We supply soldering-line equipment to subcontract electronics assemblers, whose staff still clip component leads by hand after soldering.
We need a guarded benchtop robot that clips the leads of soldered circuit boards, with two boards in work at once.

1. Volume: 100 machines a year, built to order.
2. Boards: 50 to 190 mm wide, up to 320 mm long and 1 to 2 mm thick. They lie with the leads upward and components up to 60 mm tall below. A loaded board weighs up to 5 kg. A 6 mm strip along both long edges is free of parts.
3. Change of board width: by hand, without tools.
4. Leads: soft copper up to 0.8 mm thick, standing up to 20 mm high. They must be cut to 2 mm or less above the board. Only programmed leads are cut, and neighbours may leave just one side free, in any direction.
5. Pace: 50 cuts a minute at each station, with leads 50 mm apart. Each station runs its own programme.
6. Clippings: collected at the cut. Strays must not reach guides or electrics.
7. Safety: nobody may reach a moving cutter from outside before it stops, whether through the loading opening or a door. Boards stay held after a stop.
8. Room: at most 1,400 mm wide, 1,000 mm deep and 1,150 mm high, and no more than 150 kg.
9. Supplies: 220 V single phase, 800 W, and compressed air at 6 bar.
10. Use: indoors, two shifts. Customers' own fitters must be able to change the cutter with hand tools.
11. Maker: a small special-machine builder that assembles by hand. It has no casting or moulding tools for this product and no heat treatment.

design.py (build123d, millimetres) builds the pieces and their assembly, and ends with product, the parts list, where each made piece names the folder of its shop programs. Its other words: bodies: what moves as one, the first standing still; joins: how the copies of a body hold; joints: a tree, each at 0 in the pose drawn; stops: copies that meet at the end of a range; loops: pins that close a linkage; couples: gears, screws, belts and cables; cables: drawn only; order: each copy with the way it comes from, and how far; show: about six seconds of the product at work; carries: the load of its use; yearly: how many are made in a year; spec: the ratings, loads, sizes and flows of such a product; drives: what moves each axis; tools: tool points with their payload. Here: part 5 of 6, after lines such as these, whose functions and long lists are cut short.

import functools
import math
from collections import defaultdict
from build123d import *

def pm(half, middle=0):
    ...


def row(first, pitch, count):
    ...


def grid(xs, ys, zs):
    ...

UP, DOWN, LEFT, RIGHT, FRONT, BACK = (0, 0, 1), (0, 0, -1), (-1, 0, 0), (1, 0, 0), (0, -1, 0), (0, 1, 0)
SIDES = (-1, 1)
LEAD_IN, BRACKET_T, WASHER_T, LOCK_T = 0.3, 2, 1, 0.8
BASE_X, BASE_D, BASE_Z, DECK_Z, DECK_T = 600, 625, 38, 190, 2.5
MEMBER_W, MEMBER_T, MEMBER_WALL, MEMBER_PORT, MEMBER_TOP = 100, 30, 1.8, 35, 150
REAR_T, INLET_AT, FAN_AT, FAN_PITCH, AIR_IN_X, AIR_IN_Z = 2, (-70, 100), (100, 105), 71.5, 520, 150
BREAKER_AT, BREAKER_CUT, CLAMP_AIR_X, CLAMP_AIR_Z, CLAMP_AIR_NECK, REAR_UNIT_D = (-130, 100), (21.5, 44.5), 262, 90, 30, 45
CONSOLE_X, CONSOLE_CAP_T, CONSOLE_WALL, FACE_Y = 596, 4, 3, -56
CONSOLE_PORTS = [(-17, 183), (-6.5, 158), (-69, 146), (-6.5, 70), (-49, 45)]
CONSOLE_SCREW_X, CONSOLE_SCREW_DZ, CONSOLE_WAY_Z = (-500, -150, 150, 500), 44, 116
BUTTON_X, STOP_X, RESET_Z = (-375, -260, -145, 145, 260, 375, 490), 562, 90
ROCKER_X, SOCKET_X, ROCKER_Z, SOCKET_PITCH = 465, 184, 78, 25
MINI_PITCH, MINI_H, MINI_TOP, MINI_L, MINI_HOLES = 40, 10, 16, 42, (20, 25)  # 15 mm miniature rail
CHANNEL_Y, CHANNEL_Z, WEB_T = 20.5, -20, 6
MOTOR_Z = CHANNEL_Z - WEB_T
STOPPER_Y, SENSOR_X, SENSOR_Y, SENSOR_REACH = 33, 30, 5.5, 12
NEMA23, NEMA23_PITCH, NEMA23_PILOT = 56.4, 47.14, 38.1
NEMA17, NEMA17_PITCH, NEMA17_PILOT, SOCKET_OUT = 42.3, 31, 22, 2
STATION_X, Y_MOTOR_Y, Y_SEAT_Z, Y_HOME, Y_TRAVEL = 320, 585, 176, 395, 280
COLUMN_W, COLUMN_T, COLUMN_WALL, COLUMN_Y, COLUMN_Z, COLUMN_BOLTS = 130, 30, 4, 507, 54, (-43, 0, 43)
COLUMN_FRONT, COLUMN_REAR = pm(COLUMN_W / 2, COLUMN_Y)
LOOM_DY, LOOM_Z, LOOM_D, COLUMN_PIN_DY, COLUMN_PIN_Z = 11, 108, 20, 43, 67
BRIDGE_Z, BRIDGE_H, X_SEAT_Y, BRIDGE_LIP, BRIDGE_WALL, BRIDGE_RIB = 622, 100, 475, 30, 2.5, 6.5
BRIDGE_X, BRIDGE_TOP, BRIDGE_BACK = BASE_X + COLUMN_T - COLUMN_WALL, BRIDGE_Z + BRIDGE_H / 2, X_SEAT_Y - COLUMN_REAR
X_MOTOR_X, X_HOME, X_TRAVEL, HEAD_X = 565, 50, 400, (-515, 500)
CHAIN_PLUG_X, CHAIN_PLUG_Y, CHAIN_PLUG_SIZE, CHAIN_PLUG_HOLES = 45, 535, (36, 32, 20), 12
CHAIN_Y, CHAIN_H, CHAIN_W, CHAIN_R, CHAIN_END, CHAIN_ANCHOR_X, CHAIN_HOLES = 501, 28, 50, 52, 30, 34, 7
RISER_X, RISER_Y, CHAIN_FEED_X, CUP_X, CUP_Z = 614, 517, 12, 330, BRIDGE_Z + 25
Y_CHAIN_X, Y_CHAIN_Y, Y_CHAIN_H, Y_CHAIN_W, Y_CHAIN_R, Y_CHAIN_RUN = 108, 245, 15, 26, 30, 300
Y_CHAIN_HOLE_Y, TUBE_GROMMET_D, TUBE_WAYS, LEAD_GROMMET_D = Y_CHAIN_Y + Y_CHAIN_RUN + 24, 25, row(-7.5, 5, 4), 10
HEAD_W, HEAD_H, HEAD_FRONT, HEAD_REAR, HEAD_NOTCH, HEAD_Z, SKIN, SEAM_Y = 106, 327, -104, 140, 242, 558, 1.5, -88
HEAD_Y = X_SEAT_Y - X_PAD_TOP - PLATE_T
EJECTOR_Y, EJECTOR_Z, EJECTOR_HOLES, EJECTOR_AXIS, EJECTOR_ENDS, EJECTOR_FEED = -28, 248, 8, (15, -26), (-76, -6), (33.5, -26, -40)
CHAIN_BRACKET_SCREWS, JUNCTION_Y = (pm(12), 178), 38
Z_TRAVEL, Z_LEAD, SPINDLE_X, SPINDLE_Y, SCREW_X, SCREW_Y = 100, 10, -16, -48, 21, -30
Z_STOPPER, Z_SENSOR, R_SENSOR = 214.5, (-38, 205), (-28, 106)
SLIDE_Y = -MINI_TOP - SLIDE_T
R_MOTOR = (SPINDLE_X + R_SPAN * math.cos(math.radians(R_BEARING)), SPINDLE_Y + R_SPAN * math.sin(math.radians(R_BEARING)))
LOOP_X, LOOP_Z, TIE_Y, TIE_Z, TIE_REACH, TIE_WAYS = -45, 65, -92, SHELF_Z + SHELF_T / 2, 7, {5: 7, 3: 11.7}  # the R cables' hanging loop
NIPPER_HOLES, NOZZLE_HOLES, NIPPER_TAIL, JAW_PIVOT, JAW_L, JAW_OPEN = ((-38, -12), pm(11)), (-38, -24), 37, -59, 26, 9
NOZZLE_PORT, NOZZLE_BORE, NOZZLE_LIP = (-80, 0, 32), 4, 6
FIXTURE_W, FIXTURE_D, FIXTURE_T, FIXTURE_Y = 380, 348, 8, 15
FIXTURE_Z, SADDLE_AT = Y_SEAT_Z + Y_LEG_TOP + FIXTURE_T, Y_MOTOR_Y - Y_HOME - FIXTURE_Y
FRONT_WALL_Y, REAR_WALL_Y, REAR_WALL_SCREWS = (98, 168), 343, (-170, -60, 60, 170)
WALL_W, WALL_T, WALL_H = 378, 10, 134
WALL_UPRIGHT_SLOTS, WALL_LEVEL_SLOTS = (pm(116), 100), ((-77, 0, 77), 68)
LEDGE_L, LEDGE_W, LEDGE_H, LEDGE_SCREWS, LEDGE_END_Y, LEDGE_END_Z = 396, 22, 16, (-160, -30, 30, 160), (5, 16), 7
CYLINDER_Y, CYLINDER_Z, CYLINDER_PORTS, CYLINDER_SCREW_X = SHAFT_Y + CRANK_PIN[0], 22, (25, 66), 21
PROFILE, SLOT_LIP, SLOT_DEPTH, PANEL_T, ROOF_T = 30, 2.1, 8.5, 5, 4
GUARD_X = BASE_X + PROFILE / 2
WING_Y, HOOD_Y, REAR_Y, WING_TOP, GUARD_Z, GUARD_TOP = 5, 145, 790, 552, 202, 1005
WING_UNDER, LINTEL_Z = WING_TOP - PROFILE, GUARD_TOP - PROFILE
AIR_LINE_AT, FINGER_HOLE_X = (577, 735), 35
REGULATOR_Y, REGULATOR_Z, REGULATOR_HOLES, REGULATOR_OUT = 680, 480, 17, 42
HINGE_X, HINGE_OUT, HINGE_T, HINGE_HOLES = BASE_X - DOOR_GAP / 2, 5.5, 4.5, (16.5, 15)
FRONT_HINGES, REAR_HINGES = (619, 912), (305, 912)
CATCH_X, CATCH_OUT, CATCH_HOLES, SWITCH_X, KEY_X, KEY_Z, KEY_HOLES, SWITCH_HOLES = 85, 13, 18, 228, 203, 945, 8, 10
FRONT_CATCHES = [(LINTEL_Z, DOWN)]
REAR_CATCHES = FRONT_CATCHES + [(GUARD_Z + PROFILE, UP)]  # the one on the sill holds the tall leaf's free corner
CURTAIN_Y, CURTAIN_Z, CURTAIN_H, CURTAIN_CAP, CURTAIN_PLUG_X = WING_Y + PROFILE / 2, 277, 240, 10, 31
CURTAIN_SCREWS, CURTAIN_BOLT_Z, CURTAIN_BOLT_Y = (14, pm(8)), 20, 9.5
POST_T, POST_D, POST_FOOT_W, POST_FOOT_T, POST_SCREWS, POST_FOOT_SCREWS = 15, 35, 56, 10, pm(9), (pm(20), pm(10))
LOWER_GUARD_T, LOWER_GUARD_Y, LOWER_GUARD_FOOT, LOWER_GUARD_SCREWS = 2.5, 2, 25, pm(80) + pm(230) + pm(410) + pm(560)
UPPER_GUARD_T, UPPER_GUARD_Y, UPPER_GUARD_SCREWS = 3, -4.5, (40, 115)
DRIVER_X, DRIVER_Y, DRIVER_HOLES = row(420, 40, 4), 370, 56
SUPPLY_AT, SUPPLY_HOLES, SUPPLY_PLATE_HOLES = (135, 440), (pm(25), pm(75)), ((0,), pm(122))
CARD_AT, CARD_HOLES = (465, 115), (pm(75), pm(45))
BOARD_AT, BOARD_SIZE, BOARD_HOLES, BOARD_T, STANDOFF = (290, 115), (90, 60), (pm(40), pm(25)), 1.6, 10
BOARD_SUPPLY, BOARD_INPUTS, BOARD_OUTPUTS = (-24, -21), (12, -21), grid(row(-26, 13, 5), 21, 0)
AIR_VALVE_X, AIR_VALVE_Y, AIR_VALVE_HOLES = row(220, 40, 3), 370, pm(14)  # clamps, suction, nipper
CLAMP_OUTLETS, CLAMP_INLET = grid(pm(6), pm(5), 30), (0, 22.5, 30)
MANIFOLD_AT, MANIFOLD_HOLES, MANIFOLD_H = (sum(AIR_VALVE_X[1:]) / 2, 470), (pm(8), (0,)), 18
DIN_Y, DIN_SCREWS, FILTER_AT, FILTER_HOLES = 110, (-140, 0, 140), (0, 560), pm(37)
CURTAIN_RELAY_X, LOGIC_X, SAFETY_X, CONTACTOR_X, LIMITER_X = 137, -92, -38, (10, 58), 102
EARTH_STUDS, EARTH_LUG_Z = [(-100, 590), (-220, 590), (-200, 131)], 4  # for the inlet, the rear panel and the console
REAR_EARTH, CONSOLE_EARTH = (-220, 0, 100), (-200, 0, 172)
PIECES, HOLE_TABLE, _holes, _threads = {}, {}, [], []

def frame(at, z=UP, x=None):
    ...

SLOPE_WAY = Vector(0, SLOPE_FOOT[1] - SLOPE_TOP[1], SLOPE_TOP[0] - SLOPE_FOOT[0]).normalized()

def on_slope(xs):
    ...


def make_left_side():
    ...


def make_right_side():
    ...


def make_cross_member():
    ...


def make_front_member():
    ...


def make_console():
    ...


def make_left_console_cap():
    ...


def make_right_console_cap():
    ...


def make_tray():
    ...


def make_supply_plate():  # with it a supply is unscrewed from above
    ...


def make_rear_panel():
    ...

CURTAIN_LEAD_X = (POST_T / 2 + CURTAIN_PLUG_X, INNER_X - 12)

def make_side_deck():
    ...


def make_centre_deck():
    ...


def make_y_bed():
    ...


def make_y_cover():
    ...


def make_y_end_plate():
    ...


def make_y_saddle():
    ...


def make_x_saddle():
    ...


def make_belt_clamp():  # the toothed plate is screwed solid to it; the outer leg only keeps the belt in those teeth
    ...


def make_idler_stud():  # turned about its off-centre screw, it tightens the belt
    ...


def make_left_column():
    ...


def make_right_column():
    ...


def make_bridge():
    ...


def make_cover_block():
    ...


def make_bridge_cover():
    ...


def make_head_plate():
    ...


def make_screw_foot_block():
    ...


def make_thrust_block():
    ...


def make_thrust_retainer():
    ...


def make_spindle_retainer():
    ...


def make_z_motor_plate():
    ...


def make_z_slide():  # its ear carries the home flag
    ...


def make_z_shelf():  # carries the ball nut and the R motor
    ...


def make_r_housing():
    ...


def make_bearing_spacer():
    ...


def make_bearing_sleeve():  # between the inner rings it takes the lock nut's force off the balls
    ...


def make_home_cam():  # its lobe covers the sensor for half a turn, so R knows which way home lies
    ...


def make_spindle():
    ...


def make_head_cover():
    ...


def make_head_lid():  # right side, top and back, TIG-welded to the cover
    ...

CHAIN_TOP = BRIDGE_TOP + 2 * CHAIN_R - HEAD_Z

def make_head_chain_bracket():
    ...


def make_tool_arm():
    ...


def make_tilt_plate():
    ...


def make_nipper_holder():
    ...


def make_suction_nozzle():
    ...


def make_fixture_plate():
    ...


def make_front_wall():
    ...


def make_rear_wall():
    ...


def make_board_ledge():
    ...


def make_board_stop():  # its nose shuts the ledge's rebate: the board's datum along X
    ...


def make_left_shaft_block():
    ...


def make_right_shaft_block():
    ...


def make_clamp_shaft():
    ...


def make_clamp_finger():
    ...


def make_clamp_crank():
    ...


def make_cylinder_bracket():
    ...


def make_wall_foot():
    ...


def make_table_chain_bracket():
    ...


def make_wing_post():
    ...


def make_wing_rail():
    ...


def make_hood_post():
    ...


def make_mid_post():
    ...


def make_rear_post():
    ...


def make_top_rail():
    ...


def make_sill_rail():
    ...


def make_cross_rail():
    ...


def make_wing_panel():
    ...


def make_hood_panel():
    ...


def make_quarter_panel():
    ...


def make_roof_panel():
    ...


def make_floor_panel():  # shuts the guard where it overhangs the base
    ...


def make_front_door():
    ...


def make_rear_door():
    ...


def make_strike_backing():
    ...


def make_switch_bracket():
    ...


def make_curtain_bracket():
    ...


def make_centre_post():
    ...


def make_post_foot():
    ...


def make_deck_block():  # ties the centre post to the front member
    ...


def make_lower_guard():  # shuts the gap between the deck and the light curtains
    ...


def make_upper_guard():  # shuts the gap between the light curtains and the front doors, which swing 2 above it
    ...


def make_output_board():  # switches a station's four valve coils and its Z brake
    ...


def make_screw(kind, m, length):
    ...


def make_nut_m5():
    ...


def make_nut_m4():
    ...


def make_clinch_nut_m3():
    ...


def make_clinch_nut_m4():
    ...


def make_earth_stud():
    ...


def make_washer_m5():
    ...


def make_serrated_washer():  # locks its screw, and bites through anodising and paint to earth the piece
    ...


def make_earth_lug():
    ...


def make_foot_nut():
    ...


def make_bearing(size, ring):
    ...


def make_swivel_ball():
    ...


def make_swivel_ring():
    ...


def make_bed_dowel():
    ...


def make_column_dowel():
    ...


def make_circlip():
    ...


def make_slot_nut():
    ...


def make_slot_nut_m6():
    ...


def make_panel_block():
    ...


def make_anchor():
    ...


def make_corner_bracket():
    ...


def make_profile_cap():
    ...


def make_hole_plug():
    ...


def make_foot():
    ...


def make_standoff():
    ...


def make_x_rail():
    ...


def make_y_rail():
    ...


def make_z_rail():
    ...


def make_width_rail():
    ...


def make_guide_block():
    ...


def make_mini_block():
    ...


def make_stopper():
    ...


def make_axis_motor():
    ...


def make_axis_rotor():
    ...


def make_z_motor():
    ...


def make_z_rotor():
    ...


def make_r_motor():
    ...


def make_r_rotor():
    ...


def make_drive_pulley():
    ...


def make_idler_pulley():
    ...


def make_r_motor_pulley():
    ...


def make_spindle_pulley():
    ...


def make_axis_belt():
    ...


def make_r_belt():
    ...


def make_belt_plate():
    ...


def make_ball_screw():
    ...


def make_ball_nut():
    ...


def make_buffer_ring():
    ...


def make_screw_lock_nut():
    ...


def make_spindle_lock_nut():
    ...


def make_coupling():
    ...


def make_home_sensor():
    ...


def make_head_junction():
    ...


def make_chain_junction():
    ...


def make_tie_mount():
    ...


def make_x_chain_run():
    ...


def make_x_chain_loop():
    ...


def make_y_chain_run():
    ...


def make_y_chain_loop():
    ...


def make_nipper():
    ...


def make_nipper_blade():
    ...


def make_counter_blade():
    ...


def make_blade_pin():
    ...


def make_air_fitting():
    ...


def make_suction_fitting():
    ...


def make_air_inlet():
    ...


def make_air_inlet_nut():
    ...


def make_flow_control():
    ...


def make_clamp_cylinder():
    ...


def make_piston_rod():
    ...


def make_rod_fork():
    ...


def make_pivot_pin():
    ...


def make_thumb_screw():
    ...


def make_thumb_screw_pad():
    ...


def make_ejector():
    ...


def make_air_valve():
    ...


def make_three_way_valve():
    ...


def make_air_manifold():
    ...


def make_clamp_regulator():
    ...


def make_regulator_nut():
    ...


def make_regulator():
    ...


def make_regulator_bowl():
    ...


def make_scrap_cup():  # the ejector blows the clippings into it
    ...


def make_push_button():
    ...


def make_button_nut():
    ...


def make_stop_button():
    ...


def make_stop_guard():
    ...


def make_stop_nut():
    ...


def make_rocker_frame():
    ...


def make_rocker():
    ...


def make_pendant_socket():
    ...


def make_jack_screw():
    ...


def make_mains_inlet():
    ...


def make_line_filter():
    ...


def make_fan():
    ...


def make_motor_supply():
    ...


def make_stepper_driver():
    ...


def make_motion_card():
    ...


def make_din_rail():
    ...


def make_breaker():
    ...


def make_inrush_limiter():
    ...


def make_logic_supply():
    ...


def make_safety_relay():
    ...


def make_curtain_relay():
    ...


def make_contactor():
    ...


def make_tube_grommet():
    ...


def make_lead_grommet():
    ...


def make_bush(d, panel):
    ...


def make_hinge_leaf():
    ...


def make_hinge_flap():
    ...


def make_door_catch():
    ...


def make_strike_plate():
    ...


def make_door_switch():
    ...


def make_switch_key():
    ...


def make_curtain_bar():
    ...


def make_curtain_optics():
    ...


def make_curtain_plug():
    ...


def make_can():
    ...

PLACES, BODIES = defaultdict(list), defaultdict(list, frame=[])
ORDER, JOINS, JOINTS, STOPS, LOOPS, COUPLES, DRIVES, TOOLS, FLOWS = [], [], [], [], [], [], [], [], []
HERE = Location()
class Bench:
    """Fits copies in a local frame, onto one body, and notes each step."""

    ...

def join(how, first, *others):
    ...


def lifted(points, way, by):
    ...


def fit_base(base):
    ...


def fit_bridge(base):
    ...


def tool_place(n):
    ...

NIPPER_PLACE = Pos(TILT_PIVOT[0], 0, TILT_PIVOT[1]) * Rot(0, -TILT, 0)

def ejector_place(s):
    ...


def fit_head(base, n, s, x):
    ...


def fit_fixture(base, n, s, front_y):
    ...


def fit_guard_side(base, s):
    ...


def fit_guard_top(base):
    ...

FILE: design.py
def fit_door(opening, s, name, piece, hinges, catches):
    hand, slot_y = Rot(0, 90 - 90 * s, 0), PROFILE / 2
    for z, way in catches:
        bolts = grid(pm(CATCH_HOLES + 2, s * CATCH_X), slot_y, z)
        opening.turn_in("Slot nut", bolts, way, RIGHT)
        catch = opening.put("Door catch", frame((s * CATCH_X, slot_y, z), -Vector(way), RIGHT), way)
        opening.screws("Button", 5, 10, lifted(bolts, way, 3), way)
    switch_bolts = grid(pm(22, s * SWITCH_X), slot_y, LINTEL_Z)
    opening.turn_in("Slot nut", switch_bolts, DOWN, RIGHT)
    opening.put("Switch bracket", Pos(s * SWITCH_X, PROFILE + 2, LINTEL_Z), DOWN)
    opening.screws("Button", 5, 10, lifted(switch_bolts, DOWN, 2), DOWN)
    opening.put("Door switch", Pos(s * SWITCH_X, PROFILE, KEY_Z) * hand, FRONT)
    opening.screws("Cap", 4, 20, grid(pm(SWITCH_HOLES, s * SWITCH_X), PROFILE - 13, KEY_Z), FRONT)
    nuts = [opening.copy("Nut M4", frame(p, BACK)) for p in grid(pm(SWITCH_HOLES, s * SWITCH_X), PROFILE + 2, KEY_Z)]
    opening.step(nuts, None, path=[opening.way((0, 10, 0)), opening.way((0, 0, -60))])

    leaf = opening.aside(HERE, name)
    leaf.put(piece, frame((0, PANEL_T / 2, 0), UP, (s, 0, 0)))
    for z in (seat + way[2] * CATCH_OUT for seat, way in catches):
        strike = leaf.put("Strike plate", Pos(s * CATCH_X, PANEL_T, z), BACK)
        leaf.put("Strike backing", Pos(s * CATCH_X, 0, z), FRONT)
        leaf.screws("Button", 4, 14, grid(pm(CATCH_HOLES, s * CATCH_X), -2, z), FRONT)
        leaf.step([leaf.copy("Nut M4", frame(p, BACK, UP)) for p in grid(pm(CATCH_HOLES, s * CATCH_X), PANEL_T + 2, z)], BACK)
    leaf.put("Switch key", Pos(s * KEY_X, PANEL_T, KEY_Z), BACK)
    leaf.screws("Button", 4, 10, grid(pm(KEY_HOLES, s * KEY_X), 0, KEY_Z), FRONT)
    on_door, on_post = ([p for z in hinges for p in grid(s * x, 0, pm(HINGE_HOLES[1], z))] for x in pm(HINGE_HOLES[0], HINGE_X))
    for z in hinges:
        leaf.unit("Hinge flap", "Hinge leaf", Pos(s * HINGE_X, 0, z) * hand, FRONT, body=opening.body)
    leaf.screws("Sunk", 5, 16, lifted(on_door, FRONT, HINGE_T), FRONT)
    leaf.several("Washer M5", lifted(on_door, BACK, PANEL_T), BACK)
    leaf.several("Nut M5", lifted(on_door, BACK, PANEL_T + WASHER_T), BACK)
    opening.turn_in("Slot nut", on_post, FRONT, UP)
    opening.mount(leaf, name, FRONT, 40)
    opening.screws("Sunk", 5, 12, lifted(on_post, FRONT, HINGE_T), FRONT)
    opening.joint(name, "hinge", name, (s * HINGE_X, -HINGE_OUT, hinges[0]), (0, 0, s), range=[0, 180], holds_by=[catch, strike])


def fit_curtains(base):
    post = base.aside(Pos(0, CURTAIN_Y, DECK_Z))
    post.put("Post foot")
    post.put("Centre post", Pos(0, 0, POST_FOOT_T))
    post.screws("Sunk", 6, 20, grid(0, POST_SCREWS, 0), DOWN)
    base.mount(post, "centre post")
    base.on(post.at).screws("Cap", 5, 20, grid(*POST_FOOT_SCREWS, POST_FOOT_T))
    high, low = grid(0, pm(CURTAIN_BOLT_Y), CURTAIN_H + CURTAIN_BOLT_Z), [(0, 0, -CURTAIN_BOLT_Z)]
    for n, (x, way) in enumerate(((-BASE_X, RIGHT), (-POST_T / 2, LEFT), (POST_T / 2, RIGHT), (BASE_X, LEFT)), 1):
        seat = base.on(frame((x, CURTAIN_Y, CURTAIN_Z), UP, way))
        bar = seat.aside()
        bar.unit("Curtain bar", "Curtain optics")
        for end in (Pos(0, 0, CURTAIN_H), Rot(180, 0, 0)):
            bar.on(end).put("Curtain bracket")
            bar.on(end).screws("Button", 3, 8, grid(*CURTAIN_SCREWS, 2))
        in_slots = abs(x) == BASE_X
        if in_slots:
            seat.turn_in("Slot nut", high, RIGHT, BACK)
            seat.turn_in("Slot nut", low, RIGHT, UP)
        seat.mount(bar, f"curtain {n}", RIGHT, 20)
        seat.screws("Button", 5, 10 if in_slots else 8, lifted(high + low, RIGHT, 2), RIGHT)
        seat.put("Curtain plug", Pos(CURTAIN_PLUG_X, 0, 0), DOWN, 12)
    for n, s in enumerate(SIDES, 1):
        join("press", f"Wing rail-{n}", base.put("Profile cap", frame((s * GUARD_X, WING_Y, WING_TOP - PROFILE / 2), FRONT, RIGHT), FRONT))
    base.put("Lower guard", Pos(0, LOWER_GUARD_Y, DECK_Z))
    base.screws("Button", 4, 8, grid(LOWER_GUARD_SCREWS, CONSOLE_PORTS[0][0], DECK_Z + LOWER_GUARD_T))
    on_rails = grid(pm(GUARD_X), UPPER_GUARD_SCREWS, WING_TOP)
    base.turn_in("Slot nut", on_rails, UP, BACK)
    base.put("Upper guard", Pos(0, UPPER_GUARD_Y, WING_TOP + UPPER_GUARD_T))
    base.screws("Sunk", 5, 10, lifted(on_rails + [(0, CURTAIN_Y, WING_TOP)], UP, UPPER_GUARD_T))


machine = Bench()
fit_base(machine)
fit_bridge(machine)
for station, hand_side in enumerate(SIDES, 1):
    fit_fixture(machine, station, hand_side, FRONT_WALL_Y[station - 1])
for station, hand_side in enumerate(SIDES, 1):
    fit_head(machine, station, hand_side, HEAD_X[station - 1])
CAN_AT = (-340, 236, FIXTURE_Z + MINI_H)
machine.put("Can", Pos(CAN_AT), LEFT, 400, "can")
machine.on(HERE, "table 1").joint("can", "slide", "can", CAN_AT, UP, range=[0, 20], loose=True)  # nothing guides it: it lies on the rails and is taken out before work
for hand_side in SIDES:
    fit_guard_side(machine, hand_side)
fit_curtains(machine)
fit_guard_top(machine)
for hand_side, word in zip(SIDES, ("left", "right")):
    fit_door(machine.on(Pos(0, HOOD_Y, 0)), hand_side, f"{word} door", "Front door", FRONT_HINGES, FRONT_CATCHES)
    fit_door(machine.on(Pos(0, REAR_Y, 0) * Rot(0, 0, 180)), -hand_side, f"{word} rear door", "Rear door", REAR_HINGES, REAR_CATCHES)


# ---------------------------------------------------------------- cables and hoses
CABLES = []
SHEATH, SIGNAL, EARTH, HOSE = "black rubber", "grey plastic", "green plastic", "#e3e5e2 plastic"
DIN_FRONT, DIN_REAR, DIN_TOP = DIN_Y - 42, DIN_Y + 42, BASE_Z + 75
CARD_FRONT, CARD_REAR, CARD_TOP = CARD_AT[1] - 43, CARD_AT[1] + 43, BASE_Z + STANDOFF + 16
DRIVER_FRONT, DRIVER_REAR, DRIVER_TOP = DRIVER_Y - 50, DRIVER_Y + 50, BASE_Z + 75


def waypoints(route):
    """A route lists points, each in the frame and on the body of the last bench before it."""
    for item in route:
        if isinstance(item, Bench):
            bench = item
        else:
            yield bench.body, Vector(bench.point(item))


def lay(d, finish, through):
    CABLES.append({"d": d, "finish": finish, "through": [[body, [round(v, 2) for v in p], [round(v, 3) for v in way.normalized()]] for body, p, way in through]})


def wire(d, finish, *route):
    """Straight runs, with bends of just over three diameters' radius."""
    spots = list(waypoints((machine, *route)))
    ways = [(b - a).normalized() for (_, a), (_, b) in zip(spots, spots[1:])]
    through = [(*spots[0], ways[0])]
    for (body, corner), before, after in zip(spots[1:], ways, ways[1:]):
        back = 3.2 * d * math.tan(math.radians(before.get_angle(after)) / 2)
        through += [(body, corner - before * back, before), (body, corner + after * back, after)]
    lay(d, finish, through + [(*spots[-1], ways[-1])])


def hose(start, end, *route):
    """A free loop of clear 6 mm hose, with the directions of its two ends."""
    (first, *free, last), start, end = waypoints((machine, *route)), Vector(start), Vector(end)
    spots = [(first[0], first[1] + start * 14), *free, (last[0], last[1] - end * 14)]
    ways = [start, *((c - b).normalized() + (b - a).normalized() for (_, a), (_, b), (_, c) in zip(spots, spots[1:], spots[2:])), end]
    lay(6, HOSE, [(*first, start), *((*spot, way) for spot, way in zip(spots, ways)), (*last, end)])


def sided(s, *points):
    return [(s * x, y, z) for x, y, z in points]


def jumper(d, x0, x1, z, face, out):
    wire(d, SHEATH, (x0, face, z), (x0, face + out, z), (x1, face + out, z), (x1, face, z))


def over(point, z):
    """From height z straight down onto a terminal."""
    return [(*point[:2], z), point]


def hanging_loop(d):
    """From the head plate's tie down and up again to the slide's; it rolls as Z moves."""
    near, far = -TIE_WAYS[d], TIE_Y + TIE_WAYS[d]
    r = (near - far) / 2 / math.cos(math.radians(15))
    return [(LOOP_X, (near + far) / 2 + r * math.cos(math.radians(a)), LOOP_Z - r * math.sin(math.radians(a))) for a in row(15, 30, 6)]


def board_plug(s, at):
    return (s * BOARD_AT[0] + at[0], BOARD_AT[1] + at[1], BASE_Z + STANDOFF + BOARD_T)


def console_way(x, z, y_in=-20, y_out=46):
    return [(x, y_in, CONSOLE_WAY_Z + z), (x, y_out, CONSOLE_WAY_Z + z)]


def wire_supply():
    x, inside, lug = INLET_AT[0], BASE_D + REAR_T - 22, BASE_Z + EARTH_LUG_Z + 2
    breaker = (BREAKER_AT[0], BASE_D + REAR_T - REAR_UNIT_D)
    wire(6, SHEATH, (x, inside, 106), (x, 560, 106), (breaker[0], 560, 106), (*breaker, 106))  # inlet, breaker
    wire(6, SHEATH, (*breaker, 90), (breaker[0], 545, 90), *over((-12, 578, BASE_Z + 30), 90))  # breaker, filter
    mains, rear, desk = (Vector(u + 14, v, lug) for u, v in EARTH_STUDS)
    wire(3, EARTH, (x, inside, 88), *over((x, mains.Y, lug), 88), mains)
    for start, end in ((rear, Vector(REAR_EARTH) + (14, BASE_D - EARTH_LUG_Z - 2, 0)), (desk, Vector(CONSOLE_EARTH) + (14, LOCK_T + 2, 0))):
        wire(3, EARTH, start, start + (14, 0, 0), (start.X + 14, start.Y, end.Z), end + (14, 0, 0), end)
    first, second = CONTACTOR_X
    wire(6, SHEATH, (first, FILTER_AT[1] - 30, 50), (first, DIN_REAR, 50))  # filter, first contactor
    jumper(5, first - 10, LOGIC_X, 50, DIN_REAR, 20)  # from the same terminals to the logic supply
    jumper(6, first, second, 50, DIN_FRONT, -24)  # on to the second contactor
    jumper(6, second, LIMITER_X, 50, DIN_REAR, 24)  # and the inrush limiter
    jumper(3, LOGIC_X + 18, SAFETY_X - 14, 86, DIN_REAR, 14)  # logic supply, safety relay
    jumper(3, SAFETY_X + 14, first - 10, 86, DIN_REAR, 14)  # the contactors' coils
    jumper(3, SAFETY_X + 8, second - 10, 86, DIN_REAR, 20)
    jumper(3, SAFETY_X + 16, first - 10, 86, DIN_FRONT, -12)  # their mirror contacts
    jumper(3, first + 12, second - 12, 86, DIN_FRONT, -12)
    for s in SIDES:
        jumper(4, SAFETY_X + 3 * s, s * CURTAIN_RELAY_X, 86, DIN_REAR, 26)  # supply and both switched rails to a curtain relay
    jumper(4, *pm(CURTAIN_RELAY_X), 65, DIN_REAR, 20)  # the two curtain relays' contacts in series, on both channels
    wire(3, SHEATH, (LOGIC_X + 10, DIN_REAR, 91), (LOGIC_X + 10, 310, 91), (64, 520, 86), (64, BASE_D - 25, 86))  # fan
    stop = Vector(on_slope(STOP_X)[0])
    wire(3, SHEATH, stop - SLOPE_WAY * 34, stop - SLOPE_WAY * 52, *console_way(SOCKET_X - 6, -3, -14, 42), (SAFETY_X + 8, 42, 86), (SAFETY_X + 8, DIN_FRONT, 86))
    wire(3, SHEATH, (0, FACE_Y + 24, RESET_Z), (0, -14, RESET_Z), *console_way(6 - SOCKET_X, -3, -14, 42), (SAFETY_X - 8, 42, 86), (SAFETY_X - 8, DIN_FRONT, 86))

def wire_tray(s):
    rocker, terminals = FACE_Y + 24, (SUPPLY_AT[1] - 100, BASE_Z + BRACKET_T + 16)
    wire(5, SHEATH, (LIMITER_X + 8 * s, DIN_FRONT, 72), (LIMITER_X + 8 * s, 50, 72), *sided(s, (380, 50, 72), *console_way(ROCKER_X + 4, 0, -14, 50)[::-1], (ROCKER_X + 4, -14, ROCKER_Z), (ROCKER_X + 4, rocker, ROCKER_Z)))
    wire(5, SHEATH, *sided(s, (ROCKER_X - 4, rocker, ROCKER_Z), (ROCKER_X - 4, -14, ROCKER_Z), *console_way(ROCKER_X - 4, 4, -14, 58), (165, 58, 132), (165, 170, 108), *over((165, *terminals), 108)))
    for k, x in enumerate(DRIVER_X):
        wire(4, SHEATH, *sided(s, *over((125 - 10 * k, *terminals), 128 + 5 * k)[::-1], *over((x, terminals[0], DRIVER_TOP), 128 + 5 * k)))
        wire(4, SIGNAL, *sided(s, *over((440 + 25 * k, CARD_REAR, CARD_TOP), 80)[::-1], (x, 280, 80), (x, DRIVER_FRONT, 80)))  # step, direction, alarm and logic supply
    wire(3, SHEATH, (LOGIC_X + 5 * s, DIN_REAR, 78), (LOGIC_X + 5 * s, 200, 78), *sided(s, (405, 200, 78), *over((405, CARD_REAR, CARD_TOP), 78)))
    feed, relay = board_plug(s, BOARD_SUPPLY), s * CURTAIN_RELAY_X
    wire(3, SHEATH, (relay, DIN_REAR, 70), (relay, 190, 70), (s * 220, 190, 70), (s * 220, feed[1], 70), *over(feed, 70))
    wire(3, SIGNAL, (relay, DIN_REAR, 60), (relay, 288, 60), *sided(s, (DRIVER_X[0] - 8, 288, 60), (DRIVER_X[0] - 8, DRIVER_FRONT, 60)))  # quick stop and safe torque off, from driver to driver
    for near, far in zip(DRIVER_X, DRIVER_X[1:]):
        jumper(3, s * (near + 8), s * (far - 8), 60, DRIVER_FRONT, -14)
    wire(3, SIGNAL, (relay, DIN_REAR, 78), (relay, 186, 78), *sided(s, (380, 186, 78), *over((401, CARD_REAR, CARD_TOP), 78)))  # tells the card to pause and to go on
    wire(4, SIGNAL, *over((s * 405, CARD_FRONT, CARD_TOP), 80)[::-1], *over(board_plug(s, BOARD_INPUTS), 80))
    shut, release, suction, nipper, _ = (board_plug(s, at) for at in BOARD_OUTPUTS[::s])
    for plug, x, coil in zip((shut, suction, nipper), AIR_VALVE_X, (70, 62, 62)):
        wire(3, SHEATH, *over(plug, 66)[::-1], (s * x, 270, 50), (s * x, AIR_VALVE_Y - coil, 50))
    wire(3, SHEATH, *over(release, 72)[::-1], *sided(s, (241, 290, 72), (241, AIR_VALVE_Y + 55, 72), *over((AIR_VALVE_X[0], AIR_VALVE_Y + 55, BASE_Z + 22), 72)))
    wire(4, SIGNAL, *sided(s, (SOCKET_X, FACE_Y + 10, ROCKER_Z), (SOCKET_X, -22, ROCKER_Z), *console_way(SOCKET_X, -7, -22, CARD_FRONT), *over((420, CARD_FRONT, CARD_TOP), 100)))
    for k, x in enumerate(sorted((x for x in BUTTON_X if x * s > 0), key=abs)):
        button = Vector(on_slope(x)[0])
        end = over((432 + 8 * k, CARD_FRONT, CARD_TOP), 108 + 3 * k) if k else over((CURTAIN_RELAY_X, 80, DIN_TOP - 20), 122)  # the innermost resets its station's curtain
        wire(2.5, SIGNAL, button - SLOPE_WAY * 24, button - SLOPE_WAY * 38, *sided(s, *console_way(SOCKET_X - 4.5 + 3 * k, 6 - 2 * k, -20, 80), *end))


def wire_guard(s):
    inner, outer = CURTAIN_LEAD_X
    plug, y, relay = CURTAIN_Z - 48, CURTAIN_Y, s * CURTAIN_RELAY_X
    wire(4, SIGNAL, *sided(s, (inner, y, plug), (inner, y, 168), (inner, 66, 168)), *over((relay, DIN_Y - 16, DIN_TOP), 152))
    wire(4, SIGNAL, *sided(s, (BASE_X - CURTAIN_PLUG_X, y, plug), (BASE_X - CURTAIN_PLUG_X, y, plug - 8), (outer, y, 200), (outer, y, 168), (outer, 60, 168), (outer, DIN_Y - 6, 142)),
         *over((relay, DIN_Y - 6, DIN_TOP), 142))
    slot, post = LINTEL_Z + 5, COLUMN_REAR + PROFILE / 2  # the door switches' leads lie in the profiles' slots
    front, rear = HOOD_Y + PROFILE / 2, REAR_Y - PROFILE / 2
    tops = {-1: [(SWITCH_X + 36, front + 4, KEY_Z), (290, front + 4, KEY_Z), (290, front, 964), (290, front, slot), (540, front, slot), (570, front, 962), (590, 210, 962), (GUARD_X, 240, 962),
                 (GUARD_X, 270, slot), (GUARD_X, 470, slot), (GUARD_X, 500, 962), (590, 540, 955)],
            1: [(SWITCH_X + 36, rear - 4, KEY_Z), (290, rear - 4, KEY_Z), (290, rear, 964), (290, rear, slot), (540, rear, slot), (570, rear, 962), (590, 730, 968), (590, 630, 968)]}
    for k, top in tops.items():
        y, x = post + 1.8 * k, AIR_IN_X + 3 * k
        wire(3, SHEATH, *sided(s, *top, (590, y, 935), (BASE_X + 5, y, 900), (BASE_X + 5, y, 250), (585, y, 220), (x, 652, 210), (x, 652, AIR_IN_Z + 4), (x, 575, AIR_IN_Z + 4), (x, 560, 160),
                               (x, 175, 160), (x, DIN_Y + 12 - 4 * k, 142), *over((s * SAFETY_X + 16, DIN_Y + 12 - 4 * k, DIN_TOP), 142)))


def riser(hole, lane, place):
    """Through the base's side, up the column and into the bridge."""
    y, z = COLUMN_Y + hole * LOOM_DY + lane[0], LOOM_Z + lane[1]
    return [(560, y, z), (621, y, z), (621, y, 200), (RISER_X + place[0], RISER_Y + place[1], 520)]


def wire_axes(n, s):
    y_driver, r_driver, z_driver, x_driver = DRIVER_X
    socket_z, socket_y = Y_SEAT_Z + MOTOR_Z - 56, X_SEAT_Y - MOTOR_Z + 56
    wire(6, SHEATH, *sided(s, (y_driver, DRIVER_REAR, socket_z), (y_driver, 470, socket_z), (STATION_X, 470, socket_z), (STATION_X, Y_MOTOR_Y - NEMA23 / 2 - SOCKET_OUT, socket_z)))
    x, y, z = s * STATION_X + SENSOR_Y, Y_MOTOR_Y - Y_HOME - SENSOR_X, Y_SEAT_Z + CHANNEL_Z + 3.2
    wire(3, SIGNAL, (x, y - 4, z), (x, y - 14, z), (x, y - 14, 126), *over((s * 415, CARD_REAR, CARD_TOP), 126))
    wire(6, SHEATH, *sided(s, (x_driver, DRIVER_REAR, 80), (x_driver, 521.5, 106), *riser(1, (3.5, -2), (4.5, 3))[1:], (618.5, 520, 600), (618.5, 536, 657), (495, 536, 657),
                           (495, socket_y, BRIDGE_Z), (X_MOTOR_X - NEMA23 / 2 - SOCKET_OUT, socket_y, BRIDGE_Z)))
    x, y, z = X_MOTOR_X - X_HOME - SENSOR_X, X_SEAT_Y - CHANNEL_Z - 3.2, BRIDGE_Z - s * SENSOR_Y
    wire(3, SIGNAL, *sided(s, *over((526, CARD_REAR, CARD_TOP), 100)[::-1], (563, 300, 100), (563, 440, 100), (548, 496, 112), *riser(-1, (0, 4), (0, 0))[1:], (RISER_X, RISER_Y, 586), (x - 14, RISER_Y, 586),
                           (x - 14, RISER_Y, z), (x - 14, y, z), (x - 4, y, z)))

    head, slide = (machine.on(Pos(HEAD_X[n - 1], HEAD_Y, HEAD_Z), f"{part} {n}") for part in ("head", "slide"))
    box, low, high = CHAIN_TOP + 14, BRIDGE_TOP + 22, BRIDGE_TOP + 2 * CHAIN_R - 14
    floor, (length, _, height) = BRIDGE_TOP - BRIDGE_H + BRIDGE_WALL, CHAIN_PLUG_SIZE

    def to_junction(k, place):
        """Over the X motor and along the bridge."""
        y, z = CHAIN_PLUG_Y + 9 * k, floor + height / 2
        return [(RISER_X + place[0], RISER_Y + place[1], 654), (450, RISER_Y + 6 * k, 654), (350, y, z), (CHAIN_PLUG_X + length / 2, y, z)]

    def to_head(k):
        """From the junction's plug through the drag chain, and in a loop up into the cover."""
        y, turn = CHAIN_Y + 5.6 * k, abs(HEAD_X[n - 1]) + CHAIN_END
        dy, plug, z = y - HEAD_Y, (CHAIN_PLUG_X, CHAIN_PLUG_Y + 9 * k, floor + height), 644 if k > 0 else 652
        return [*sided(s, *over(plug, z)[::-1], (CHAIN_FEED_X - 1, y, z), (CHAIN_FEED_X - 1, y, low), (120, y, low - 7)), machine.on(HERE, head.body),
                *sided(s, (turn, y, low - 7), (turn + 27, y, low + 4), (turn + 38, y, BRIDGE_TOP + CHAIN_R), (turn + 27, y, high - 11), (turn, y, high)), head,
                *sided(-s, (30, dy, high - HEAD_Z), (92 - 6 * k, dy, 182), (92 - 6 * k, 122 - 6 * k, 214))]

    wire(6, SHEATH, *sided(s, (z_driver, DRIVER_REAR, 106), (z_driver, 514.5, 106), *riser(1, (-3.5, -2), (-4, 4))[1:], *to_junction(1, (-4, 4))))
    wire(6, SHEATH, *to_head(1), (SCREW_X, 116, 214), (SCREW_X, 116, 259), (SCREW_X, SCREW_Y + NEMA23 / 2 + SOCKET_OUT, 259))
    wire(5, SHEATH, *sided(s, (r_driver, DRIVER_REAR, 96), (r_driver, 499.5, 96), *riser(-1, (3.5, -2), (-4, -3.5)), *to_junction(0, (-4, -3.5))))
    tie = TIE_Z + TIE_REACH
    wire(5, SHEATH, *to_head(0), (-30, 122, 214), (-30, 122, 270), *over((LOOP_X, -TIE_WAYS[5], tie), 270), slide, *hanging_loop(5), (LOOP_X, TIE_Y + TIE_WAYS[5], 162),
         (R_MOTOR[0] - NEMA17 / 2 - SOCKET_OUT, R_MOTOR[1] - 4, 162))
    trunk = (350, 215, 88)  # here the leads of the brake and two home sensors join one sheath
    wire(3, SHEATH, *over(board_plug(s, BOARD_OUTPUTS[::s][-1]), trunk[2])[::-1], *sided(s, trunk))
    wire(3, SIGNAL, *sided(s, *over((425, CARD_REAR, CARD_TOP), trunk[2])[::-1], trunk))
    wire(5, SHEATH, *sided(s, trunk, (385, 300, 88), (385, 492.5, 76), (520, 492.5, 76), *riser(-1, (-3.5, -2), (3.5, -4)), *to_junction(-1, (3.5, -4))))
    wire(5, SHEATH, *to_head(-1), (-10, 128, 214), (-10, 128, 270), *over((-10, JUNCTION_Y + 8, box), 270))
    wire(3, SHEATH, head, *over((12, JUNCTION_Y, box), 305)[::-1], (12, SCREW_Y + NEMA23 / 2 - 6, 305))  # brake
    wire(3, SIGNAL, head, *over((-14, JUNCTION_Y - 8, box), 248)[::-1], *over((Z_SENSOR[0], -2.5, Z_SENSOR[1] + 4), 248))
    y = SLIDE_Y - 2.5
    wire(3, SIGNAL, head, *over((-7, JUNCTION_Y - 8, box), 254)[::-1], (-22, -TIE_WAYS[3], 254), *over((LOOP_X, -TIE_WAYS[3], tie), 254), slide, *hanging_loop(3),
         (LOOP_X, TIE_Y + TIE_WAYS[3], 158), (LOOP_X, y - 4, 158), (LOOP_X, y - 4, R_SENSOR[1]), (R_SENSOR[0] - 4, y, R_SENSOR[1]))


def pipe_table(n, s):
    table, front = (machine.on(HERE, f"{part} {n}") for part in ("table", "front wall"))
    low, high, turn = DECK_Z + 8, DECK_Z + 2 * Y_CHAIN_R - 9, Y_CHAIN_Y
    slack = FRONT_WALL_Y[n - 1] / 2 - 18  # a bight that pays out as the front wall is set forward
    for k in range(4):
        at_front, port = k < 2, k % 2
        x, way = Y_CHAIN_X - 6.6 + 4.4 * k, 1 if at_front else -1
        face = FIXTURE_Y + (FRONT_WALL_Y[n - 1] if at_front else REAR_WALL_Y)
        inside, outside, z = face + way * (WALL_T + 7), face + way * (CYLINDER_Y - 27.5), FIXTURE_Z + WALL_LEVEL_SLOTS[1] - 3 + 6 * port
        slot, elbow = s * STATION_X + way * WALL_LEVEL_SLOTS[0][2], FIXTURE_Z + CYLINDER_Z + CYLINDER_PORTS[port]
        valve, way_up, under = tuple(Vector(AIR_VALVE_X[0], AIR_VALVE_Y, BASE_Z) + CLAMP_OUTLETS[k]), (Y_CHAIN_X + TUBE_WAYS[k], Y_CHAIN_HOLE_Y), MEMBER_TOP + 6 + 4.5 * k
        chain = [(turn, low), (turn - 16, low + 6), (turn - 22.5, DECK_Z + Y_CHAIN_R), (turn - 16, high - 5.5), (turn, high)]
        climb = [*sided(s, (x, 316, high), (x, 316, z), (x - slack, 316, z), (x - slack, 284, z)), front, (s * x, 284, z), (s * x, inside, z)] if at_front else sided(s, (x, inside, high), (x, inside, z))
        wire(4, SHEATH, *sided(s, *over(valve, under)[::-1], (*way_up, under), (*way_up, low + 10), (x, Y_CHAIN_HOLE_Y - 30, low)), table, *[(s * x, *p) for p in chain], *climb,
             (slot, inside, z), (slot, face - way * 12, z), (slot, outside, elbow), machine.on(HERE, f"{'front' if at_front else 'rear'} clamp {n} cylinder"), (s * STATION_X + way * 8, outside, elbow))


# The free hoses in front of each head, from its origin: to the nipper and to the nozzle
NIPPER_LOOPS = ([(125, 40, 270), (183, -42, 237), (217, -172, 81), (211, -217, -5), (150, -195, 8), (90, -168, 22)],
                [(-99, 18, 232), (-79, -87, 260), (-60, -157, 247), (-24, -177, 188), (-41, -152, 117), (-125, -92, 28)])
SUCTION_LOOPS = ([(-76, 6, 68), (-72, -16, 22), (-65, -76, 10), (-35, -138, 12), (2, -148, -8), (-6, -102, -26), (-44, -44, -42), (-50, -16, -70)],
                 [(95, -80, 108), (112, -152, 90), (102, -187, 42), (65, -177, -1), (60, -85, -35), (52, -32, -52)])


def from_valve(s, k, lane, y):
    """From a three-way valve out through the rear panel and up into the guard."""
    top, z = (lane, y, 240), 92 + 8 * k
    wire(6, HOSE, *sided(s, *over((AIR_VALVE_X[k], AIR_VALVE_Y, BASE_Z + 30), z)[::-1], (420, 548 - 8 * k, z), (lane, 595 - 9 * k, z), (lane, 595 - 9 * k, AIR_IN_Z - 3), (lane, y, AIR_IN_Z - 3), top))
    return top


def pipe_head(n, s):
    head = machine.on(Pos(HEAD_X[n - 1], HEAD_Y, HEAD_Z), f"head {n}")
    cutter = head.on(tool_place(n) * NIPPER_PLACE, f"nipper {n}")
    x, z, floor = BASE_X + PROFILE - PANEL_T - REGULATOR_OUT, REGULATOR_Z - 64, BASE_Z + 9
    (outlet, inlet), (inner, middle, lane) = pm(31, REGULATOR_Y), row(AIR_IN_X - 6.2, 6.2, 3)
    (front, rear), (clamps, near, far), ports = pm(18, MANIFOLD_AT[1]), AIR_VALVE_X, (BASE_D - REAR_UNIT_D, CLAMP_AIR_Z)
    ejector, (mouth, tail) = head.on(ejector_place(s)), grid(*EJECTOR_AXIS, EJECTOR_ENDS)
    hose(DOWN, DOWN, *sided(s, (x, inlet, z), (*AIR_LINE_AT, GUARD_Z + 2)))  # the shop's air line plugs in from below
    wire(6, HOSE, *sided(s, (x, outlet, z), (x, outlet, 320), (lane, 675, 230), (lane, 675, AIR_IN_Z - 3), (lane, 595, AIR_IN_Z - 3), (lane, 595, floor), (400, 530, floor),
                         (far, 530, floor), (far, rear, floor)))
    for to in (near, far):
        wire(6, HOSE, *sided(s, (to, front, floor), (to, AIR_VALVE_Y + 34, floor)))
    wire(6, HOSE, *sided(s, (near, rear, floor), (near, 515, floor), (CLAMP_AIR_X + 8, 550, CLAMP_AIR_Z), (CLAMP_AIR_X + 8, *ports)))
    wire(6, HOSE, *sided(s, (CLAMP_AIR_X - 8, *ports), (CLAMP_AIR_X - 8, 520, CLAMP_AIR_Z), *over(tuple(Vector(clamps, AIR_VALVE_Y, BASE_Z) + CLAMP_INLET), CLAMP_AIR_Z)))
    hose(UP, cutter.way(LEFT), *sided(s, from_valve(s, 2, inner, 700), (545, 735, 480), (585, 750, 640), (590, 750, 745), (570, 695, 815)), head, (-s * 60, 185, 262), *NIPPER_LOOPS[n - 1],
         cutter, (NIPPER_TAIL + 6, 0, 0))
    hose(UP, DOWN, *sided(s, from_valve(s, 1, middle, 688), (535, 720, 480), (570, 745, 650), (572, 740, 750), (588, 675, 800)), head, (s * 80, 160, 240),
         (s * 86, EJECTOR_Y - 26 * s + 45, 262), ejector, EJECTOR_FEED)
    hose(UP, DOWN, *sided(s, (CUP_X, COLUMN_REAR + 12, CUP_Z + 22), (370, 592, 715), (480, 620, 640), (551, 715, 614), (585, 735, 725), (560, 680, 800), (515, 640, 720), (555, 690, 660), (580, 700, 760)),
         head, (s * 65, 173, 283), (s * 68, EJECTOR_Y - 26 * s + 68, 311), ejector, tail)
    hose(DOWN, cutter.way(DOWN), ejector, mouth, head, *SUCTION_LOOPS[n - 1], cutter, Vector(NOZZLE_PORT) + (0, 0, 6))


wire_supply()
for station, hand_side in enumerate(SIDES, 1):
    wire_tray(hand_side)
    wire_guard(hand_side)
    wire_axes(station, hand_side)
    pipe_table(station, hand_side)
    pipe_head(station, hand_side)


def copies(piece):
    return [place * piece for place in PLACES[piece.label]]


if __name__ == "__main__":
    assembly = Compound(children=[
        *copies(make_left_side()),  # Left side
        *copies(make_cross_member()),  # Cross member
        *copies(make_front_member()),  # Front member
        *copies(make_right_side()),  # Right side
        *copies(make_deck_block()),  # Deck block
        *copies(make_left_column()),  # Left column
        *copies(make_right_column()),  # Right column
        *copies(make_y_bed()),  # Y bed
        *copies(make_idler_stud()),  # Idler stud
        *copies(make_belt_clamp()),  # Belt clamp
        *copies(make_y_saddle()),  # Y saddle
        *copies(make_y_cover()),  # Y cover
        *copies(make_y_end_plate()),  # Y end plate
        *copies(make_console()),  # Console
        *copies(make_left_console_cap()),  # Left console cap
        *copies(make_right_console_cap()),  # Right console cap
        *copies(make_tray()),  # Tray
        *copies(make_supply_plate()),  # Supply plate
        *copies(make_output_board()),  # Output board
        *copies(make_centre_deck()),  # Centre deck
        *copies(make_side_deck()),  # Side deck
        *copies(make_rear_panel()),  # Rear panel
        *copies(make_bridge()),  # Bridge
        *copies(make_x_saddle()),  # X saddle
        *copies(make_cover_block()),  # Cover block
        *copies(make_bridge_cover()),  # Bridge cover
        *copies(make_fixture_plate()),  # Fixture plate
        *copies(make_rear_wall()),  # Rear wall
        *copies(make_board_ledge()),  # Board ledge
        *copies(make_board_stop()),  # Board stop
        *copies(make_clamp_shaft()),  # Clamp shaft
        *copies(make_clamp_crank()),  # Clamp crank
        *copies(make_clamp_finger()),  # Clamp finger
        *copies(make_left_shaft_block()),  # Left shaft block
        *copies(make_right_shaft_block()),  # Right shaft block
        *copies(make_cylinder_bracket()),  # Cylinder bracket
        *copies(make_front_wall()),  # Front wall
        *copies(make_wall_foot()),  # Wall foot
        *copies(make_table_chain_bracket()),  # Table chain bracket
        *copies(make_head_plate()),  # Head plate
        *copies(make_screw_foot_block()),  # Screw foot block
        *copies(make_z_slide()),  # Z slide
        *copies(make_spindle()),  # Spindle
        *copies(make_bearing_sleeve()),  # Bearing sleeve
        *copies(make_bearing_spacer()),  # Bearing spacer
        *copies(make_r_housing()),  # R housing
        *copies(make_spindle_retainer()),  # Spindle retainer
        *copies(make_home_cam()),  # Home cam
        *copies(make_z_shelf()),  # Z shelf
        *copies(make_thrust_block()),  # Thrust block
        *copies(make_thrust_retainer()),  # Thrust retainer
        *copies(make_z_motor_plate()),  # Z motor plate
        *copies(make_tool_arm()),  # Tool arm
        *copies(make_tilt_plate()),  # Tilt plate
        *copies(make_nipper_holder()),  # Nipper holder
        *copies(make_suction_nozzle()),  # Suction nozzle
        *copies(make_head_chain_bracket()),  # Head chain bracket
        *copies(make_head_cover()),  # Head cover
        *copies(make_head_lid()),  # Head lid
        *copies(make_wing_post()),  # Wing post
        *copies(make_wing_rail()),  # Wing rail
        *copies(make_hood_post()),  # Hood post
        *copies(make_mid_post()),  # Mid post
        *copies(make_top_rail()),  # Top rail
        *copies(make_sill_rail()),  # Sill rail
        *copies(make_rear_post()),  # Rear post
        *copies(make_wing_panel()),  # Wing panel
        *copies(make_hood_panel()),  # Hood panel
        *copies(make_quarter_panel()),  # Quarter panel
        *copies(make_post_foot()),  # Post foot
        *copies(make_centre_post()),  # Centre post
        *copies(make_curtain_bracket()),  # Curtain bracket
        *copies(make_lower_guard()),  # Lower guard
        *copies(make_upper_guard()),  # Upper guard
        *copies(make_cross_rail()),  # Cross rail
        *copies(make_roof_panel()),  # Roof panel
        *copies(make_floor_panel()),  # Floor panel
        *copies(make_switch_bracket()),  # Switch bracket
        *copies(make_front_door()),  # Front door
        *copies(make_strike_backing()),  # Strike backing
        *copies(make_rear_door()),  # Rear door
        *copies(make_slot_nut_m6()),  # Slot nut M6
        *copies(make_column_dowel()),  # Column dowel
        *copies(make_hole_plug()),  # Hole plug
        *copies(make_bed_dowel()),  # Bed dowel
        *copies(make_y_rail()),  # Y rail
        *copies(make_axis_motor()),  # Axis motor
        *copies(make_axis_rotor()),  # Axis rotor
        *copies(make_drive_pulley()),  # Drive pulley
        *copies(make_idler_pulley()),  # Idler pulley
        *copies(make_circlip()),  # Circlip
        *copies(make_axis_belt()),  # Axis belt
        *copies(make_home_sensor()),  # Home sensor
        *copies(make_belt_plate()),  # Belt plate
        *copies(make_guide_block()),  # Guide block
        *copies(make_stopper()),  # Stopper
        *copies(make_push_button()),  # Push button
        *copies(make_button_nut()),  # Button nut
        *copies(make_stop_guard()),  # Stop guard
        *copies(make_stop_button()),  # Stop button
        *copies(make_stop_nut()),  # Stop nut
        *copies(make_rocker_frame()),  # Rocker frame
        *copies(make_rocker()),  # Rocker
        *copies(make_pendant_socket()),  # Pendant socket
        *copies(make_jack_screw()),  # Jack screw
        *copies(make_serrated_washer()),  # Serrated washer
        *copies(make_earth_lug()),  # Earth lug
        *copies(make_clinch_nut_m3()),  # Clinch nut M3
        *copies(make_clinch_nut_m4()),  # Clinch nut M4
        *copies(make_standoff()),  # Standoff
        *copies(make_motor_supply()),  # Motor supply
        *copies(make_stepper_driver()),  # Stepper driver
        *copies(make_air_valve()),  # Air valve
        *copies(make_three_way_valve()),  # Three-way valve
        *copies(make_air_manifold()),  # Air manifold
        *copies(make_motion_card()),  # Motion card
        *copies(make_din_rail()),  # DIN rail
        *copies(make_line_filter()),  # Line filter
        *copies(make_earth_stud()),  # Earth stud
        *copies(make_nut_m4()),  # Nut M4
        *copies(make_logic_supply()),  # Logic supply
        *copies(make_safety_relay()),  # Safety relay
        *copies(make_contactor()),  # Contactor
        *copies(make_inrush_limiter()),  # Inrush limiter
        *copies(make_curtain_relay()),  # Curtain relay
        *copies(make_foot()),  # Foot
        *copies(make_foot_nut()),  # Foot nut
        *copies(make_tube_grommet()),  # Tube grommet
        *copies(make_lead_grommet()),  # Lead grommet
        *copies(make_mains_inlet()),  # Mains inlet
        *copies(make_breaker()),  # Breaker
        *copies(make_clamp_regulator()),  # Clamp regulator
        *copies(make_regulator_nut()),  # Regulator nut
        *copies(make_fan()),  # Fan
        *copies(make_chain_junction()),  # Chain junction
        *copies(make_x_rail()),  # X rail
        *copies(make_scrap_cup()),  # Scrap cup
        *copies(make_width_rail()),  # Width rail
        *copies(make_swivel_ball()),  # Swivel ball
        *copies(make_swivel_ring()),  # Swivel ring
        *copies(make_clamp_cylinder()),  # Clamp cylinder
        *copies(make_piston_rod()),  # Piston rod
        *copies(make_rod_fork()),  # Rod fork
        *copies(make_flow_control()),  # Flow control
        *copies(make_pivot_pin()),  # Pivot pin
        *copies(make_mini_block()),  # Mini block
        *copies(make_thumb_screw()),  # Thumb screw
        *copies(make_thumb_screw_pad()),  # Thumb screw pad
        *copies(make_y_chain_run()),  # Y chain run
        *copies(make_y_chain_loop()),  # Y chain loop
        *copies(make_z_rail()),  # Z rail
        *copies(make_tie_mount()),  # Tie mount
        *copies(make_buffer_ring()),  # Buffer ring
        *copies(make_spindle_lock_nut()),  # Spindle lock nut
        *copies(make_spindle_pulley()),  # Spindle pulley
        *copies(make_ball_nut()),  # Ball nut
        *copies(make_ball_screw()),  # Ball screw
        *copies(make_r_motor()),  # R motor
        *copies(make_r_rotor()),  # R rotor
        *copies(make_r_motor_pulley()),  # R motor pulley
        *copies(make_r_belt()),  # R belt
        *copies(make_screw_lock_nut()),  # Screw lock nut
        *copies(make_coupling()),  # Coupling
        *copies(make_z_motor()),  # Z motor
        *copies(make_z_rotor()),  # Z rotor
        *copies(make_washer_m5()),  # Washer M5
        *copies(make_nipper()),  # Nipper
        *copies(make_nipper_blade()),  # Nipper blade
        *copies(make_counter_blade()),  # Counter blade
        *copies(make_blade_pin()),  # Blade pin
        *copies(make_suction_fitting()),  # Suction fitting
        *copies(make_air_fitting()),  # Air fitting
        *copies(make_x_chain_run()),  # X chain run
        *copies(make_x_chain_loop()),  # X chain loop
        *copies(make_head_junction()),  # Head junction
        *copies(make_ejector()),  # Ejector
        *copies(make_can()),  # Can
        *copies(make_slot_nut()),  # Slot nut
        *copies(make_anchor()),  # Anchor
        *copies(make_corner_bracket()),  # Corner bracket
        *copies(make_panel_block()),  # Panel block
        *copies(make_regulator()),  # Regulator
        *copies(make_regulator_bowl()),  # Regulator bowl
        *copies(make_curtain_bar()),  # Curtain bar
        *copies(make_curtain_optics()),  # Curtain optics
        *copies(make_curtain_plug()),  # Curtain plug
        *copies(make_profile_cap()),  # Profile cap
        *copies(make_air_inlet()),  # Air inlet
        *copies(make_air_inlet_nut()),  # Air inlet nut
        *copies(make_door_catch()),  # Door catch
        *copies(make_door_switch()),  # Door switch
        *copies(make_strike_plate()),  # Strike plate
        *copies(make_switch_key()),  # Switch key
        *copies(make_hinge_flap()),  # Hinge flap
        *copies(make_hinge_leaf()),  # Hinge leaf
        *copies(make_nut_m5()),  # Nut M5
        *copies(make_bearing("6801", "inner")),  # Bearing 6801 inner ring
        *copies(make_bearing("6801", "outer")),  # Bearing 6801 outer ring
        *copies(make_bearing("6902", "inner")),  # Bearing 6902 inner ring
        *copies(make_bearing("6902", "outer")),  # Bearing 6902 outer ring
        *copies(make_bearing("696", "inner")),  # Bearing 696 inner ring
        *copies(make_bearing("696", "outer")),  # Bearing 696 outer ring
        *copies(make_bearing("708", "inner")),  # Bearing 708 inner ring
        *copies(make_bearing("708", "outer")),  # Bearing 708 outer ring
        *copies(make_screw("Button", 3, 10)),  # Button screw M3x10
        *copies(make_screw("Button", 3, 12)),  # Button screw M3x12

        *copies(make_screw("Button", 3, 14)),  # Button screw M3x14
        *copies(make_screw("Button", 3, 16)),  # Button screw M3x16
        *copies(make_screw("Button", 3, 20)),  # Button screw M3x20
        *copies(make_screw("Button", 3, 6)),  # Button screw M3x6
        *copies(make_screw("Button", 3, 8)),  # Button screw M3x8
        *copies(make_screw("Button", 4, 10)),  # Button screw M4x10
        *copies(make_screw("Button", 4, 12)),  # Button screw M4x12
        *copies(make_screw("Button", 4, 14)),  # Button screw M4x14
        *copies(make_screw("Button", 4, 16)),  # Button screw M4x16
        *copies(make_screw("Button", 4, 6)),  # Button screw M4x6
        *copies(make_screw("Button", 4, 8)),  # Button screw M4x8
        *copies(make_screw("Button", 5, 10)),  # Button screw M5x10
        *copies(make_screw("Button", 5, 12)),  # Button screw M5x12
        *copies(make_screw("Button", 5, 16)),  # Button screw M5x16
        *copies(make_screw("Button", 5, 8)),  # Button screw M5x8
        *copies(make_screw("Button", 8, 20)),  # Button screw M8x20
        *copies(make_bush(10, 6)),  # Cable bush 10x6
        *copies(make_bush(20, 2.5)),  # Cable bush 20x2.5
        *copies(make_bush(20, 30)),  # Cable bush 20x30
        *copies(make_bush(20, 6.5)),  # Cable bush 20x6.5
        *copies(make_bush(22, 2)),  # Cable bush 22x2
        *copies(make_screw("Cap", 3, 12)),  # Cap screw M3x12
        *copies(make_screw("Cap", 3, 14)),  # Cap screw M3x14
        *copies(make_screw("Cap", 3, 16)),  # Cap screw M3x16
        *copies(make_screw("Cap", 3, 22)),  # Cap screw M3x22
        *copies(make_screw("Cap", 4, 12)),  # Cap screw M4x12
        *copies(make_screw("Cap", 4, 16)),  # Cap screw M4x16
        *copies(make_screw("Cap", 4, 20)),  # Cap screw M4x20
        *copies(make_screw("Cap", 4, 35)),  # Cap screw M4x35
        *copies(make_screw("Cap", 5, 12)),  # Cap screw M5x12
        *copies(make_screw("Cap", 5, 16)),  # Cap screw M5x16
        *copies(make_screw("Cap", 5, 20)),  # Cap screw M5x20
        *copies(make_screw("Cap", 5, 30)),  # Cap screw M5x30
        *copies(make_screw("Cap", 5, 45)),  # Cap screw M5x45
        *copies(make_screw("Cap", 6, 12)),  # Cap screw M6x12
        *copies(make_screw("Cap", 6, 20)),  # Cap screw M6x20
        *copies(make_screw("Cap", 6, 30)),  # Cap screw M6x30
        *copies(make_screw("Cap", 6, 8)),  # Cap screw M6x8
        *copies(make_screw("Set", 4, 25)),  # Set screw M4x25
        *copies(make_screw("Set", 4, 6)),  # Set screw M4x6
        *copies(make_screw("Set", 4, 8)),  # Set screw M4x8
        *copies(make_screw("Sunk", 3, 10)),  # Sunk screw M3x10
        *copies(make_screw("Sunk", 4, 12)),  # Sunk screw M4x12
        *copies(make_screw("Sunk", 4, 16)),  # Sunk screw M4x16
        *copies(make_screw("Sunk", 4, 25)),  # Sunk screw M4x25
        *copies(make_screw("Sunk", 5, 10)),  # Sunk screw M5x10
        *copies(make_screw("Sunk", 5, 12)),  # Sunk screw M5x12
        *copies(make_screw("Sunk", 5, 16)),  # Sunk screw M5x16
        *copies(make_screw("Sunk", 5, 20)),  # Sunk screw M5x20
        *copies(make_screw("Sunk", 6, 20)),  # Sunk screw M6x20
    ])


def clip(seconds):
    """Both nippers go down to 0.7 above a board, cut, and lift over the next leads."""
    return [{"move": {"Z1": -40, "Z2": -40}, "seconds": seconds}, {"move": {"cut 1": JAW_OPEN, "cut 2": JAW_OPEN}, "seconds": 0.2},
            {"move": {"cut 1": 0, "cut 2": 0, "Z1": -22, "Z2": -22}, "seconds": 0.25}]


CLAMPS = [f"{end} clamp {n}" for end in ("front", "rear") for n in (1, 2)]
product = {
    "name": "Twin-head, twin-table lead-clipping robot",
    "yearly": 100,
    "pieces": PIECES,
    "bodies": dict(BODIES),
    "joins": JOINS,  # set screws, and all screws on the tables, heads and belt drives, also take medium threadlocker
    "joints": JOINTS,
    "stops": STOPS,
    "loops": LOOPS,
    "couples": COUPLES,
    "drives": DRIVES,
    "tools": TOOLS + [{"on": f"Fixture plate-{n}", "at": [s * STATION_X, FIXTURE_Y + SADDLE_AT, FIXTURE_Z + WALL_H + LEDGE_H], "payload_kg": 5} for n, s in enumerate(SIDES, 1)],
